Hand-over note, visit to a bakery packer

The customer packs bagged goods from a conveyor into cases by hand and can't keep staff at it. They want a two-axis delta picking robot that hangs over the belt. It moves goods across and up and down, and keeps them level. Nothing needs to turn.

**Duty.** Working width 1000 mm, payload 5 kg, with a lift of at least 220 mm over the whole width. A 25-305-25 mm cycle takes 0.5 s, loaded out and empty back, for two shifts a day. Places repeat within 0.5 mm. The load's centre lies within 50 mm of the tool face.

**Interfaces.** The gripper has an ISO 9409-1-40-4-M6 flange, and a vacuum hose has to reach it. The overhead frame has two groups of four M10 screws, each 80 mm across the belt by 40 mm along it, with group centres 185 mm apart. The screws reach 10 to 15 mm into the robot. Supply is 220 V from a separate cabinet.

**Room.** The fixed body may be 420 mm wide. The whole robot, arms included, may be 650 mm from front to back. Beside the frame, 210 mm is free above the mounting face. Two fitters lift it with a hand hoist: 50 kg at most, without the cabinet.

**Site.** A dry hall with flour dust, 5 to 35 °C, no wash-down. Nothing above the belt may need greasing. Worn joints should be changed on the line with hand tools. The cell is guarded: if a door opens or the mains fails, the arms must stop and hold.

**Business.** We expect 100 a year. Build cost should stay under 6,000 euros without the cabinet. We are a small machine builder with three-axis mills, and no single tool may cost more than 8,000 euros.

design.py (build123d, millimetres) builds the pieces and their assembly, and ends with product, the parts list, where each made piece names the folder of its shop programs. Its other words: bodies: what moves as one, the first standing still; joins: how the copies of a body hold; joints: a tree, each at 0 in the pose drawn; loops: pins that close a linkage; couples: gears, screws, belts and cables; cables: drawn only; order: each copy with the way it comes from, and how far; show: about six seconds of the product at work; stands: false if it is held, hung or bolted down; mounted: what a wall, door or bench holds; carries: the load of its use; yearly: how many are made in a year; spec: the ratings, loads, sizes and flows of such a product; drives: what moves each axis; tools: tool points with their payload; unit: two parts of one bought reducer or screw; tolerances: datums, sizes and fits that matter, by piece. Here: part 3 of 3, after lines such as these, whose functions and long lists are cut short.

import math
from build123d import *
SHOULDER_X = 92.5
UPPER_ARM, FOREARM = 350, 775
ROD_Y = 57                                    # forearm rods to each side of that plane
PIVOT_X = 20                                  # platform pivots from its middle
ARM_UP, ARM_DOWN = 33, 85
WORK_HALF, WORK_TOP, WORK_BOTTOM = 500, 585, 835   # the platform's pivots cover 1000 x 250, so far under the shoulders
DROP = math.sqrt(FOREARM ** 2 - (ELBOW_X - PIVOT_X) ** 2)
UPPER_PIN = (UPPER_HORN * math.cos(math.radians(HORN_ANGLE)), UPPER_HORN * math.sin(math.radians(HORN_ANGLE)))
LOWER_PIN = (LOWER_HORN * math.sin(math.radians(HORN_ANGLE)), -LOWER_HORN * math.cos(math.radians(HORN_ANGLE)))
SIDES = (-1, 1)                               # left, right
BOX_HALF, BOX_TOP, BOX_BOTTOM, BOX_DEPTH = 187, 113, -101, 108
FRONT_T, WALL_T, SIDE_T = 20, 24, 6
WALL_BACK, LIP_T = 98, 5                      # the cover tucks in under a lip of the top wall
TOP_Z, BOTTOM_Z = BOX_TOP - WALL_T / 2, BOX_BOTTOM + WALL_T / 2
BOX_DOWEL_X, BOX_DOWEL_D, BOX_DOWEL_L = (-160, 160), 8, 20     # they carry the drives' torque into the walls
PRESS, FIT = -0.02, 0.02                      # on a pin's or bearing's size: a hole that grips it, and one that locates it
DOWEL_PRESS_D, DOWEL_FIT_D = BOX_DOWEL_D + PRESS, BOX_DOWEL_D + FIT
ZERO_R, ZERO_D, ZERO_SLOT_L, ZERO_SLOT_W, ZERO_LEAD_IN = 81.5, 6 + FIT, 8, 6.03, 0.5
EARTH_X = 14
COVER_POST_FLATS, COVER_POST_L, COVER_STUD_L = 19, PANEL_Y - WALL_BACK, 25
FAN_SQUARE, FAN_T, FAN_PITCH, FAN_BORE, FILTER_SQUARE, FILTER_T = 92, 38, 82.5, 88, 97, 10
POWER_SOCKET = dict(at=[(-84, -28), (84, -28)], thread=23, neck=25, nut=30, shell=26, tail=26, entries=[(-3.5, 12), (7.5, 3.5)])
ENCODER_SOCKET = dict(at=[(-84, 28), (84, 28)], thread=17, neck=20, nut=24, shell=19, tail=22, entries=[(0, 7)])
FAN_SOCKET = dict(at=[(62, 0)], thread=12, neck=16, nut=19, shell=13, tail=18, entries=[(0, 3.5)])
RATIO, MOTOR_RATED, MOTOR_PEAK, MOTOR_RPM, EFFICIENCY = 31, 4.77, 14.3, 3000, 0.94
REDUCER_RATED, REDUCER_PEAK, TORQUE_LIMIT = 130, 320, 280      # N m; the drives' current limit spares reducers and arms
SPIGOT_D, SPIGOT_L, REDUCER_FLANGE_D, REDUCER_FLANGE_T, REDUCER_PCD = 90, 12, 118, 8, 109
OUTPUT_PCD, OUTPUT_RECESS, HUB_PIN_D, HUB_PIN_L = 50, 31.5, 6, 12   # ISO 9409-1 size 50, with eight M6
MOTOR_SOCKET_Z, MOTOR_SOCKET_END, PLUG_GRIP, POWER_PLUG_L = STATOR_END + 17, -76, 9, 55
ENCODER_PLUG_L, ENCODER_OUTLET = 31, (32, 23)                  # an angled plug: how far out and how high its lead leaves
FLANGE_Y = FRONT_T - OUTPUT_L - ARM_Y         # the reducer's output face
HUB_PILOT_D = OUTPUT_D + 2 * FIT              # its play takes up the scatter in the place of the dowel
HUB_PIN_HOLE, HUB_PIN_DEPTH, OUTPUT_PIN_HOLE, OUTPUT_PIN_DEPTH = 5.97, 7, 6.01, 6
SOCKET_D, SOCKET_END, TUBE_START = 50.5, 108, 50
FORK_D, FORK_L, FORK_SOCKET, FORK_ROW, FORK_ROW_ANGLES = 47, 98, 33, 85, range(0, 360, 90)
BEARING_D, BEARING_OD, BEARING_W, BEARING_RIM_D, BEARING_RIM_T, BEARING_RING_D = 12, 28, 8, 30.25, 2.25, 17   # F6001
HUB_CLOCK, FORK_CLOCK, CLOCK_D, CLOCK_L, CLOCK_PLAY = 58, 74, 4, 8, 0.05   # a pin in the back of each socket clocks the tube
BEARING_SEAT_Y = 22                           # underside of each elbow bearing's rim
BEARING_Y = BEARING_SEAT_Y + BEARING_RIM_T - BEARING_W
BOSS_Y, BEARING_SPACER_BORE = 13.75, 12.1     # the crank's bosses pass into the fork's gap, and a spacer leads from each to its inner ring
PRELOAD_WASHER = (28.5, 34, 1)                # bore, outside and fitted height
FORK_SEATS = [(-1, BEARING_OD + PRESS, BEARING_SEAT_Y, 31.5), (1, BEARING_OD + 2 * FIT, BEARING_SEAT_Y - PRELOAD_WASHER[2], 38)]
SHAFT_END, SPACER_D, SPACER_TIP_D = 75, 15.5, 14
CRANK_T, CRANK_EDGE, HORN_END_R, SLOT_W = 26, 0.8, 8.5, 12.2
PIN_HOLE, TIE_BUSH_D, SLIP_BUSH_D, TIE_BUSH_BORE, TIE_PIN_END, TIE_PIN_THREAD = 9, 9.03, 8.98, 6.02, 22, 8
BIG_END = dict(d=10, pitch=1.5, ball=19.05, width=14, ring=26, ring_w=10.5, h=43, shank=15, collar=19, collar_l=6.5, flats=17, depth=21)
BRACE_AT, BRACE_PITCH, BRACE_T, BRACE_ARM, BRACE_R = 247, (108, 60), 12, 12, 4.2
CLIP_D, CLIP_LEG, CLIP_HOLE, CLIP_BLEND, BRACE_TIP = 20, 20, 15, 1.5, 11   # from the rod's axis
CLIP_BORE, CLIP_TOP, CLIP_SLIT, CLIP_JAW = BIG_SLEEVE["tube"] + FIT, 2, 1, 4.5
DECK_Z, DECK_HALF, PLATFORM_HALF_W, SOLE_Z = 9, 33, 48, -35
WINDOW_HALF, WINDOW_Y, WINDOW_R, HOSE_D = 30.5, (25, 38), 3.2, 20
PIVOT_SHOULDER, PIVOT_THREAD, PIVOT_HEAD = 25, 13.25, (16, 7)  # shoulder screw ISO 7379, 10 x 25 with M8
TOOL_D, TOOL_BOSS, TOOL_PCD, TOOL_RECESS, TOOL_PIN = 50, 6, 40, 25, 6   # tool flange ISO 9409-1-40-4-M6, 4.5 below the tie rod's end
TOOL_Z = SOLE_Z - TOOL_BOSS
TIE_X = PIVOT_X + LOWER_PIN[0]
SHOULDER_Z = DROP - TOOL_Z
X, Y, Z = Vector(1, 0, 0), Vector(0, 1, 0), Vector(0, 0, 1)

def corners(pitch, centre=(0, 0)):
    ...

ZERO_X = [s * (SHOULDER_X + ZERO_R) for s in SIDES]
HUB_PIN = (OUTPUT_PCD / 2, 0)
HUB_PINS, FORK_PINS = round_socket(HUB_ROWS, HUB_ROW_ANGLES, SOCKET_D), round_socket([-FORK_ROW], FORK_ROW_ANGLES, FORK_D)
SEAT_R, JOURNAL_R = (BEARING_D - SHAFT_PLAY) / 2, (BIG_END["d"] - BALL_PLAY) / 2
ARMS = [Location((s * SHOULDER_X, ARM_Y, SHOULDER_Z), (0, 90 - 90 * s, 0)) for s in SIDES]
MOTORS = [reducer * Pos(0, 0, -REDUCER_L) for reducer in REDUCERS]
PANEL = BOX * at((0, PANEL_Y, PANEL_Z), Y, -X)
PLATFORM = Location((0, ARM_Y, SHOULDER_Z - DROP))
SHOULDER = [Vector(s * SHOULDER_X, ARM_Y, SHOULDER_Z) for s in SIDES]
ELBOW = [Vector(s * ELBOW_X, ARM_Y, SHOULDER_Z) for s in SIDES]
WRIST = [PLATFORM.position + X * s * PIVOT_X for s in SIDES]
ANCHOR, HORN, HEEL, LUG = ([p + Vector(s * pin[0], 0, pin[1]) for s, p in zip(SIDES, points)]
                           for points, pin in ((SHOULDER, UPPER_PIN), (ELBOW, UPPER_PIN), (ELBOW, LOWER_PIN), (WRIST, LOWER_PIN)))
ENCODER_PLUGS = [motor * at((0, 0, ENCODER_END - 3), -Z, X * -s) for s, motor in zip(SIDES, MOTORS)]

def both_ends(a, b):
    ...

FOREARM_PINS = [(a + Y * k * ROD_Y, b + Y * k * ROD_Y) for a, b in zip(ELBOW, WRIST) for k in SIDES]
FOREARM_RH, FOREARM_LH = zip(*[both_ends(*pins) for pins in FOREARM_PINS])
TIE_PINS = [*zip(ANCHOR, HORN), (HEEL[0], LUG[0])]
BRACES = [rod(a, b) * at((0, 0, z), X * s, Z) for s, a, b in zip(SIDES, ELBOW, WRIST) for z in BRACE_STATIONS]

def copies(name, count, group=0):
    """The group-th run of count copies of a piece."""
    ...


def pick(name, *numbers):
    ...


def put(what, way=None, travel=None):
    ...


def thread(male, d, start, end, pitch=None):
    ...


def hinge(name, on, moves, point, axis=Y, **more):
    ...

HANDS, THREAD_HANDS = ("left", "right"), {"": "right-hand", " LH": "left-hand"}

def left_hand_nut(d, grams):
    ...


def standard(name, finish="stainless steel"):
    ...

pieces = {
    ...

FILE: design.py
    "Motor screw": standard("ISO4762 M8x25", "blackened steel"),
    "Earth screw": standard("ISO4762 M5x10"),
    "Earth spring washer": standard("DIN137 M5"),
    "Belly screw": standard("ISO4762 M5x10"),
    "Post stud": standard(f"ISO4026 M8x{COVER_STUD_L}"),
    "Fan screw": standard("ISO4762 M4x60"),
    "Fan nut": standard("ISO10511 M4"),
    "Plate screw": standard("ISO10642 M6x16"),
    "Cover spring washer": standard("DIN137 M5"),
    "Cover screw": standard("ISO7380 M5x16"),
    "Hub dowel": standard(f"ISO2338 {HUB_PIN_D}x{HUB_PIN_L}"),       # ordered in h6
    "Hub washer": standard("ISO7089 M6", "blackened steel"),         # hardened, 300 HV; it comes captive on its screw
    "Hub screw": standard("ISO4762 M6x25", "blackened steel"),       # class 12.9, at 17 N m crosswise, with the flange's face bare and degreased
    "Cap screw": standard("ISO10642 M3x8"),
    "Socket screw": standard("ISO7380 M4x6"),
    "Fork screw": standard("ISO7380 M4x10"),
    "Clocking pin": standard(f"ISO2338 {CLOCK_D}x{CLOCK_L}"),
    "Elbow nut": standard("ISO4032 M10", "blackened steel"),         # at 20 N m
    "Forearm lock nut": standard("ISO4032 M10"),
    "Forearm lock nut LH": left_hand_nut(10, 10),
    "Brace screw": standard("ISO7380 M4x16"),
    "Tie lock nut": standard("ISO4032 M6"),
    "Tie lock nut LH": left_hand_nut(6, 2.5),
    "Post washer": standard("ISO7089 M6"),
    "Dome nut": standard("DIN1587 M6"),                              # at 6 N m
    "Pivot washer": standard("ISO7089 M10", "zinc steel"),           # hardened, 300 HV
    "Pivot screw": {"bought": f"shoulder screw ISO 7379, 10 h8 x {PIVOT_SHOULDER}, M8, class 12.9, tightened to 18 N m", "material": "steel", "finish": "blackened steel", "grams": 30,
                    "threads": [thread(True, 8, (0, 0, -PIVOT_SHOULDER), (0, 0, -PIVOT_SHOULDER - PIVOT_THREAD))]},
    "Pivot nut": standard("ISO4032 M8"),
}


def run_of(i, counts):
    """The copies that side or rod i has of each piece."""
    return [copy for name, count in counts.items() for copy in copies(name, count, i)]


def tie_joint(n):
    return run_of(n - 1, {"Tie pin": 1, "Tie bush": 1, "Slip bush": 1, "Dome nut": 2})


BOX_PINS = [*copies("Box dowel", 2), *copies("Diamond pin", 2)]
TIE_TUBES = ["Upper tie tube-1", "Upper tie tube-2", "Lower tie tube-1"]
TIE_PARTS, FOREARM_PARTS = ({f"{kind} {part}{mark}": count for part in ("sleeve", "lock nut", "rod end") for mark in THREAD_HANDS} for kind, count in (("Tie", 1), ("Forearm", 2)))
REDUCER_PARTS = {"Reducer housing": 1, "Reducer output flange": 1, "Reducer input hub": 1, "Reducer output bearing": 2, "Reducer input bearing": 1, "Reducer shaft seal": 1}
SERVO_PARTS = {"Servo stator": 1, "Servo rotor": 1, "Servo bearing": 2, "Servo brake": 1, "Servo encoder": 1, "Encoder board": 1}

bodies = {"frame": ["Front plate-1"]}
joints, loops, joins = [], [], []
for i, (side, hand) in enumerate(zip(SIDES, HANDS)):
    n = i + 1
    bodies[f"{hand} rotor"] = run_of(i, {"Servo rotor": 1, "Reducer input hub": 1, "Input clamp screw": 1})
    bodies[f"{hand} arm"] = run_of(i, {"Reducer output flange": 1, "Hub": 1, "Hub dowel": 1, "Hub washer": 8, "Hub screw": 8, "Hub cap": 1, "Cap screw": 2, "Upper arm tube": 1,
                                       "Socket screw": 12, "Tube insert": 1, "Elbow fork": 1, "Fork screw": 4, "Clocking pin": 2, "Elbow bearing outer ring": 2,
                                       "Preload washer": 1})
    bodies[f"{hand} crank"] = [*run_of(i, {"Bell crank": 1, "Elbow shaft": 1, "Bearing spacer": 2, "Rod spacer": 2, "Elbow nut": 2, "Elbow bearing inner ring": 2,
                                           "Forearm rod end ball": 2, "Tie rod end ball LH": 1}), *tie_joint(n), *tie_joint(n + 2), "Blank spacer-1" if i else "Tie rod end ball-3"]
    bodies[f"{hand} forearm"] = run_of(i, {"Forearm tube": 2, **FOREARM_PARTS, "X brace": 2, "Brace clamp": 8, "Brace screw": 8})
    bodies[f"{hand} upper tie"] = [TIE_TUBES[i], *run_of(i, TIE_PARTS)]
    joints += [hinge(f"{hand} shoulder", "frame", f"{hand} arm", SHOULDER[i], Y * side, range=[-ARM_UP, ARM_DOWN]),
               hinge(f"{hand} rotor", "frame", f"{hand} rotor", MOTORS[i].position, Y * side),
               hinge(f"{hand} crank", f"{hand} arm", f"{hand} crank", ELBOW[i], Y * side),
               hinge(f"{hand} elbow", f"{hand} crank", f"{hand} forearm", ELBOW[i], Y * side),
               hinge(f"{hand} anchor", "frame", f"{hand} upper tie", ANCHOR[i], Y * side)]
    loops.append({"between": [f"{hand} upper tie", f"{hand} crank"], "at": list(HORN[i]), "axis": list(Y)})
    joins += [*[[f"Upper arm tube-{n}", f"{end}-{n}", "glue"] for end in ("Hub", "Tube insert", "Elbow fork")],
              [f"Hub dowel-{n}", f"Hub-{n}", "press"],
              [f"Reducer input hub-{n}", f"Servo rotor-{n}", "clamp"],
              *[[pin, f"{end}-{n}", "press"] for pin, end in zip(copies("Clocking pin", 2, i), ("Hub", "Elbow fork"))],
              *[[ring, f"Elbow fork-{n}", how] for ring, how in zip(copies("Elbow bearing outer ring", 2, i), ("press", "glue"))],
              *[[bush, f"Bell crank-{n}", "press"] for bush in pick("Tie bush", n, n + 2)]]
bodies["lower tie"] = [TIE_TUBES[2], *run_of(2, TIE_PARTS)]
bodies["platform"] = ["Platform-1", *run_of(0, {"Pivot washer": 8, "Pivot screw": 4, "Nut plate": 2, "Pivot nut": 4, "Forearm rod end ball LH": 4}),
                      "Tie rod end ball LH-3", "Blank spacer-2", *tie_joint(5), *tie_joint(6)]
joints += [hinge("platform pivot", "left forearm", "platform", WRIST[0]), hinge("heel", "left crank", "lower tie", HEEL[0])]
loops += [{"between": ["right forearm", "platform"], "at": list(WRIST[1]), "axis": list(Y)}, {"between": ["lower tie", "platform"], "at": list(LUG[0]), "axis": list(Y)}]
joins += [[dowel, "Front plate-1", "press"] for dowel in BOX_PINS] + [["Cover gasket-1", "Connector plate-1", "glue"]]
joins += [[f"Forearm sleeve{mark}-{k + 1}", f"Forearm tube-{k + 1}", "glue"] for k in range(4) for mark in THREAD_HANDS]
joins += [[strap, f"Forearm tube-{k + 1}", "clamp"] for k in range(4) for strap in copies("Brace clamp", 4, k)]
joins += [[bush, "Platform-1", "press"] for bush in pick("Tie bush", 5, 6)]
joins += [[pin, wall, "press"] for pin, wall in zip(copies("Rest pin", 3), ("Box rib-1", "Bottom wall-1", "Bottom wall-1"))]
joins += [[f"Tie sleeve{mark}-{k + 1}", tube, "glue"] for k, tube in enumerate(TIE_TUBES) for mark in THREAD_HANDS]


def axis_of(place):
    return place.z_axis.direction


def rod_steps(tube, kind, k, pins, first=()):
    """The sleeves are bonded; nuts and rod ends are screwed on, set to length on a two-pin jig and locked."""
    steps = [put(tube), *first]
    for mark, end in zip(THREAD_HANDS, both_ends(*pins[k])):
        out, tail = -axis_of(end), f"{mark}-{k + 1}"
        steps += [put(f"{kind} sleeve{tail}", out, 40), put(f"{kind} lock nut{tail}", out, 35), put([f"{kind} rod end{tail}", f"{kind} rod end ball{tail}"], out, 30)]
    return steps


def tie_joint_steps(n):
    """All by hand, as is the change of a rod end: the pressed bush is there already, and stays."""
    return [put(f"Slip bush-{n}", -Y, 25), put(f"Tie pin-{n}", -Y, 45), *[put(nut, way, 25) for nut, way in zip(copies("Dome nut", 2, n - 1), (-Y, Y))]]


def arm_steps(i):
    """The dowel goes in first, with the hub's front face on the anvil.
    The pins clock hub, tube and fork; the glue then cures on a jig, whose two mandrels hold the elbow's bore parallel to the hub's within 0.05 in 114.
    Bushes and front bearing are pressed with a filler behind the cheek. Two nuts on sleeves draw the elbow's stack tight, and so preload it, while the compound cures."""
    n, out = i + 1, X * SIDES[i]
    screws = zip(run_of(i, {"Socket screw": 12, "Fork screw": 4}), HUB_PINS + FORK_PINS)
    steps = [put(f"Hub-{n}"), put(f"Hub dowel-{n}", Y, 25),
             put(f"Upper arm tube-{n}", out, 70), put(f"Tube insert-{n}", out, 35), put(f"Elbow fork-{n}", out, 45), put(copies("Clocking pin", 2, i), Y, 15),
             *[put(name, axis_of(ARMS[i] * place), 15) for name, place in screws], put(f"@{HANDS[i]} bell crank", out, 60), put(f"Elbow shaft-{n}", -Y, 110),
             *[put(ring, way, 70) for ring, way in zip(copies("Bearing spacer", 2, i), (-Y, Y))], put(f"Preload washer-{n}", Y, 60)]
    steps += [put([f"Elbow bearing outer ring-{k}", f"Elbow bearing inner ring-{k}"], way, 70) for k, way in zip((2 * n - 1, 2 * n), (-Y, Y))]
    steps += [put(f"@{HANDS[i]} upper tie rod", Z, 40), *tie_joint_steps(n)]
    return steps + ([put("Blank spacer-1", -Z, 30), *tie_joint_steps(4)] if i else [])


order = [put("Front plate-1"), put(BOX_PINS, Y, 25),
         {"group": "top", "steps": [put("Top wall-1"), put(copies("Top pad", 2), Z, 25), put(copies("Pad screw", 8), -Z, 30)]},
         put("@top", Y, 25), put(copies("Front screw", 3), -Y, 35),
         put("Box rib-1", Y, 100), put(pick("Rib screw", 1, 2), Y, 100), put(pick("Rib screw", 3, 4), -Z, 180),
         put("Bottom wall-1", Y, 100), put(copies("Front screw", 3, 1), -Y, 35), put(copies("Anchor post", 2), -Y, 25), put(copies("Rest pin", 3), Y, 25)]
for i, side in enumerate(SIDES):
    n = i + 1
    order += [put(f"{HANDS[i].title()} wall-1", X * side, 20), put(copies("Side screw", 4, i), X * side, 25),
              put(run_of(i, REDUCER_PARTS), Y, 130), put(copies("Reducer screw", 8, i), Y, 140),
              put(run_of(i, SERVO_PARTS), Y, 60), put(copies("Motor screw", 4, i), Y, 200), put(f"Input clamp screw-{n}", Z, 70)]
order += [put("Belly plate-1") | {"path": [list(Y * 14), list(-Z * 60)]}, put(copies("Belly screw", 2), Y, 20), put(copies("Post stud", 3), Y, 20), put(copies("Cover post", 3), Y, 25),
          # each socket comes as one end of a finished lead
          {"group": "connector plate", "steps": [put("Connector plate-1"), put([*copies("Power socket", 2), *copies("Encoder socket", 2), "Fan socket-1"], -Y, 35),
                                                 put("Fan socket nut-1", Y, 30), put(copies("Encoder socket nut", 2), Y, 30), put(copies("Power socket nut", 2), Y, 30),
                                                 put("Fan filter-1", Y, 30), put(copies("Fan screw", 4), Y, 70), put("Cooling fan-1", -Y, 50), put(copies("Fan nut", 4), -Y, 15),
                                                 put("Cover gasket-1", Y, 30)]},
          put("@connector plate", Y, 50), put(copies("Plate screw", 3), Y, 20),
          put(copies("Power plug", 2), -Z, 30), put(copies("Encoder plug", 2), Y, 20),
          put(copies("Earth terminal", 2), Y, 15), put(copies("Earth spring washer", 2), Y, 15), put(copies("Earth screw", 2), Y, 20)]
for i, hand in enumerate(HANDS):
    n = i + 1
    order += [{"group": f"{hand} upper tie rod", "steps": rod_steps(TIE_TUBES[i], "Tie", i, TIE_PINS)},
              {"group": f"{hand} bell crank", "steps": [put(f"Bell crank-{n}"), put(pick("Tie bush", n, n + 2), Y, 25)]},
              {"group": f"{hand} upper arm", "steps": arm_steps(i)}, put(f"@{hand} upper arm", -Y, 60),
              put(copies("Hub washer", 8, i), -Y, 45), put(copies("Hub screw", 8, i), -Y, 70), put(f"Hub cap-{n}", -Y, 15), put(copies("Cap screw", 2, i), -Y, 15),
              put(f"Post washer-{n}", -Y, 15), put(f"Dome nut-{n + 12}", -Y, 15)]
for k, way in enumerate((-Y, Y) * 2):
    clamps = [put(name, -axis_of(FOREARM_RH[k]), FOREARM) for name in copies("Brace clamp", 4, k)[::-1]]
    order += [{"group": f"forearm rod {k + 1}", "steps": rod_steps(f"Forearm tube-{k + 1}", "Forearm", k, FOREARM_PINS, clamps)},
              put(f"Rod spacer-{k + 1}", way, 60), put(f"@forearm rod {k + 1}", way, 40), put(f"Elbow nut-{k + 1}", way, 20)]
order += [{"group": "platform", "steps": [put("Platform-1"), put(pick("Tie bush", 5, 6), Y, 45), put(copies("Nut plate", 2), Z, 30), put(copies("Pivot nut", 4), Z, 30)]},
          put("@platform", -Z, 80), put(copies("Pivot washer", 4), -Z, 30),
          put(pick("Pivot washer", 5, 7), -Y, 15), put(pick("Pivot screw", 1, 3), -Y, 45), put(pick("Pivot washer", 6, 8), Y, 15), put(pick("Pivot screw", 2, 4), Y, 45)]
for i in range(2):                            # the braces go on when both ends of the rods are fast, with the platform held in the arms' plane
    face = axis_of(BRACES[2 * i])
    order += [put(copies("X brace", 2, i), face, 30), put(copies("Brace screw", 8, i), face, 30)]
order += [{"group": "lower tie rod", "steps": rod_steps(TIE_TUBES[2], "Tie", 2, TIE_PINS)}, put("@lower tie rod", HEEL[0] - ELBOW[0], 40),
          *tie_joint_steps(3), *tie_joint_steps(5), put("Blank spacer-2", -Z, 30), *tie_joint_steps(6),
          # both shoulders are zeroed with the gauge pin before the cover goes on
          {"group": "cover", "steps": [put("Rear cover-1"), put(copies("Cover grommet", 3), -Y, 15)]},
          put("@cover", Y, 400), put(copies("Cover bush", 4), Y, 15), put(copies("Cover spring washer", 4), Y, 10), put(copies("Cover screw", 4), Y, 20)]


def shoulder_angles(x, depth):
    """Both shoulders' angles for the platform's middle at x, its pivots so far below the shoulders."""
    angles = {}
    for side, hand in zip(SIDES, HANDS):
        out = side * x + PIVOT_X - SHOULDER_X
        reach = math.hypot(out, depth)
        angles[f"{hand} shoulder"] = round(math.degrees(math.atan2(depth, out) - math.acos((UPPER_ARM ** 2 + reach ** 2 - FOREARM ** 2) / (2 * UPPER_ARM * reach))), 1)
    return angles


def lead(d, finish, *points):
    return {"d": d, "finish": finish, "through": [["frame", list(p), list(way)] for p, way in points]}


def entry(socket, k, hole=0):
    """Where a cable goes into a socket's gland."""
    x, y = socket["at"][k]
    return (PANEL * Pos(x, y + socket["entries"][hole][0], -socket["tail"])).position


# Rails, all from the controller's cabinet, through the five sockets on the connector plate:
#   motor power  0 to 220 V three-phase, 8.2 A rated and 17 A at the torque limit, from one servo drive for each motor; 4 x 1.5 mm2 with earth
#   brake        24 V DC 0.8 A, from each drive's brake output, which opens the DC side across a varistor; 2 x 0.5 mm2 in the motor's power lead
#   thermal      each winding's PTC protector trips its drive; 2 x 0.5 mm2 in the motor's power lead
#   encoder      5 V DC 0.2 A and an RS-485 pair, from each drive's feedback input; a shielded lead of its own. The encoders count turns without a battery
#   fan          24 V DC 0.5 A from the cabinet's supply, fused at 1 A, and its speed signal to an input of the controller; 3 x 0.25 mm2
#   earth        2.5 mm2 from each power socket's earth pin, through the second hole of its gland, to a screw of its own on a bare spot of the bottom wall
# The cabinet holds the isolator, a breaker for each drive and the residual-current device.
# The robot runs in a guarded cell. Its doors and its stop button make a stop of category 1: the drives brake along the path, then the safety relay
# opens their safe-torque-off inputs and drops the brakes. A mains failure makes the same stop, on the drives' DC link and a buffered 24 V supply.
# The button that lifts the brakes for service also shorts the windings, so that the arms only creep down. Until it is zeroed, a drive gives 40 N m at most.
cables = []
for i, (side, motor, plug) in enumerate(zip(SIDES, MOTORS, ENCODER_PLUGS)):
    power = (motor * Pos(0, MOTOR_SOCKET_END + PLUG_GRIP - POWER_PLUG_L, MOTOR_SOCKET_Z)).position
    signal, out = (plug * Pos(ENCODER_OUTLET[0], 0, ENCODER_OUTLET[1])).position, X * side
    earth = Vector(side * (EARTH_X + 18), WALL_BACK + 2.5, SHOULDER_Z + BOTTOM_Z)
    cables += [lead(12, "orange rubber", (power, -Z), (power + (0, 38, -38), Y), (power + (-side * 4, 100, 14), (0, 1, 1.2)), (entry(POWER_SOCKET, 1 - i), Y)),
               lead(7, "green rubber", (signal, -out), (signal + (-side * 24, 2, 24), Z), (signal + (0, 6, 50), out), (signal + (side * 23, 17, 30), (0, 0.4, -1)),
                    (entry(ENCODER_SOCKET, 1 - i), Y)),
               lead(3.5, "#b7c21e rubber", (earth, out), (earth + (side * 11, 16, 0), Y), (earth + (side * 7, 220, 18), (0, 1, 0.2)), (entry(POWER_SOCKET, 1 - i, 1), Y))]
fan_lead = (PANEL * Pos(31, -33, -FAN_T)).position

cables.append(lead(3.5, "black rubber", (fan_lead, -Y), (fan_lead + (-15, -20, 16), (-1, 0, 1)), (entry(FAN_SOCKET, 0), Y)))


def fit(point, d, position, size="H7"):
    return {"at": list(point), "d": d, "size": size, "position": position}


def held(point, within):
    return {"at": list(point), "place": within}


def wall_tolerances(outside, middle):
    return {"general": "ISO 2768-mK", "datums": [[0, FRONT_T, middle + 8], [0, 2 * FRONT_T, outside]],
            "features": [fit((x, FRONT_T + 5, middle), DOWEL_FIT_D, 0.05) for x in BOX_DOWEL_X]}


tolerances = {
    "Front plate": {"general": "ISO 2768-mK", "datums": [[0, FRONT_T, 0], [-SHOULDER_X, FRONT_T - 5, SPIGOT_D / 2], [SHOULDER_X, FRONT_T - 5, SPIGOT_D / 2]],
                    "features": [fit((s * SHOULDER_X, FRONT_T - 5, 0), SPIGOT_D, 0.05) for s in SIDES]
                    + [fit((x, FRONT_T - 5, z), DOWEL_PRESS_D, 0.05) for x in BOX_DOWEL_X for z in (TOP_Z, BOTTOM_Z)]
                    + [fit((x, FRONT_T - 5, 0), ZERO_D, 0.05) for x in ZERO_X]},
    "Top wall": wall_tolerances(BOX_TOP, TOP_Z),
    "Bottom wall": wall_tolerances(BOX_BOTTOM, BOTTOM_Z),
    "Hub": {"general": "ISO 2768-mK", "datums": [[0, FLANGE_Y, 0], [0, FLANGE_Y + 4, HUB_PILOT_D / 2]],
            "features": [fit((0, FLANGE_Y + 4, 0), HUB_PILOT_D, 0.02), fit((HUB_PIN[0], FLANGE_Y - 3, HUB_PIN[1]), HUB_PIN_HOLE, 0.02),
                         *[held((ZERO_R, SOCKET_D / 2 - 2, s * ZERO_SLOT_W / 2), 0.015) for s in SIDES], fit((HUB_CLOCK, SOCKET_D / 2 - 2, 0), CLOCK_D + PRESS, 0.03)]},
    "Elbow fork": {"general": "ISO 2768-mK", "datums": [[-BEARING_RIM_D / 2, -BEARING_SEAT_Y, 0], [0, -BEARING_Y - 1, FORK_SEATS[0][1] / 2]],
                   "features": [*[fit((0, s * (BEARING_Y + 1), 0), d, 0.03, "JS6") for s, d, *_ in FORK_SEATS], fit((-FORK_CLOCK, FORK_D / 2 - 1, 0), CLOCK_D + PRESS, 0.03),
                                held((-PRELOAD_WASHER[1] / 2, FORK_SEATS[1][2], 0), 0.1)]},
    "Bearing spacer": {"general": "ISO 2768-fK", "datums": [[SPACER_D / 2 - 0.5, 0, 0]], "features": [held((SPACER_D / 2 - 0.5, 0, BEARING_Y - BOSS_Y), 0.05)]},
    "Bell crank": {"general": "ISO 2768-fK", "datums": [[SPACER_D / 2 - 0.5, 0, BOSS_Y], [BEARING_D / 2, 0, 0]],
                   "features": [fit((0, 0, 0), BEARING_D, 0.03), *[fit((*pin, CRANK_T / 2 - 2), PIN_HOLE, 0.05) for pin in (UPPER_PIN, LOWER_PIN)]]},
    "Platform": {"general": "ISO 2768-mK", "datums": [[0, TOOL_PCD / 2, TOOL_Z], [TOOL_RECESS / 2, 0, TOOL_Z + 3]],
                 "features": [*[fit((x, y, 0), BIG_END["d"], 0.1) for x, y in corners((2 * PIVOT_X, PLATFORM_HALF_W + WINDOW_Y[1]))],
                              *[fit((x, y, LOWER_PIN[1]), PIN_HOLE, 0.1) for x, y in corners((2 * TIE_X, CRANK_T - 4))]]},
    "Brace clamp": {"general": "ISO 2768-fK", "datums": [[CLIP_LEG - 1, CLIP_TOP, 0], [CLIP_HOLE, 0, BRACE_ARM / 2]], "features": [fit((0, 0, 0), CLIP_BORE, 0.1)]},
    **{name: {"general": "ISO 2768-fK", "datums": [[TIE_BUSH_BORE / 2, 0, 4]], "features": [fit((0, 0, 4), TIE_BUSH_BORE, 0.02), fit((0, 0, 4), d, 0.02, "js7")]}
       for name, d in (("Tie bush", TIE_BUSH_D), ("Slip bush", SLIP_BUSH_D))},
    "Elbow shaft": {"general": "ISO 2768-mK", "datums": [[SEAT_R, 0, 0]],
                    "features": [fit((0, 0, 0), 2 * SEAT_R, 0.02, "js5"), *[fit((0, 0, s * ROD_Y), 2 * JOURNAL_R, 0.05, "js7") for s in SIDES]]},
}

# kg, and m/s2 in a 25-305-25 mm cycle of 0.5 s. Picking at that rate asks at most 215 N m of a shoulder, and 110 N m as root mean square
PAYLOAD, ACCELERATION = 5, 40
product = {
    "name": "Two-axis delta picking robot",
    "yearly": 100,
    "pieces": pieces,
    "bodies": bodies,
    "joins": joins,
    "joints": joints,
    "loops": loops,
    "couples": [{"follows": f"{hand} rotor", "drive": f"{hand} shoulder", "ratio": RATIO, "unit": True,
                 "between": [f"Reducer input hub-{n}", f"Reducer output flange-{n}"]} for n, hand in enumerate(HANDS, 1)],
    "drives": [{"joint": f"{hand} shoulder", "by": [f"Servo stator-{n}", f"Servo rotor-{n}"], "rated": min(round(MOTOR_RATED * RATIO * EFFICIENCY), REDUCER_RATED),
                "peak": min(round(MOTOR_PEAK * RATIO * EFFICIENCY), TORQUE_LIMIT), "speed": round(MOTOR_RPM * 6 / RATIO), "brake": True} for n, hand in enumerate(HANDS, 1)],
    # at full speed, the payload's centre lies within 50 mm of the tool face
    "tools": [{"on": "Platform-1", "at": list(PLATFORM.position + Z * TOOL_Z), "payload_kg": PAYLOAD}],
    "carries": [{"on": ["Platform-1"], "newtons": round(PAYLOAD * (9.81 + ACCELERATION))}],
    "cables": cables,
    "order": order,
    "show": [{"move": shoulder_angles(x, depth), "seconds": seconds} for x, depth, seconds in
             ((-WORK_HALF, WORK_TOP, 0.9), (-WORK_HALF, WORK_BOTTOM, 0.6), (-WORK_HALF, WORK_TOP, 0.6), (0, WORK_TOP, 0.6),
              (WORK_HALF, WORK_TOP, 0.6), (WORK_HALF, WORK_BOTTOM, 0.6), (WORK_HALF, WORK_TOP, 0.6), (0, DROP, 0.9))],
    "stands": False,
    "mounted": copies("Top pad", 2),
    "spec": {"grams": 42000, "volts": 220, "watts": 3000, "mates": [["Platform-1", f"PCD {TOOL_PCD}"]]},
    "tolerances": tolerances,
}
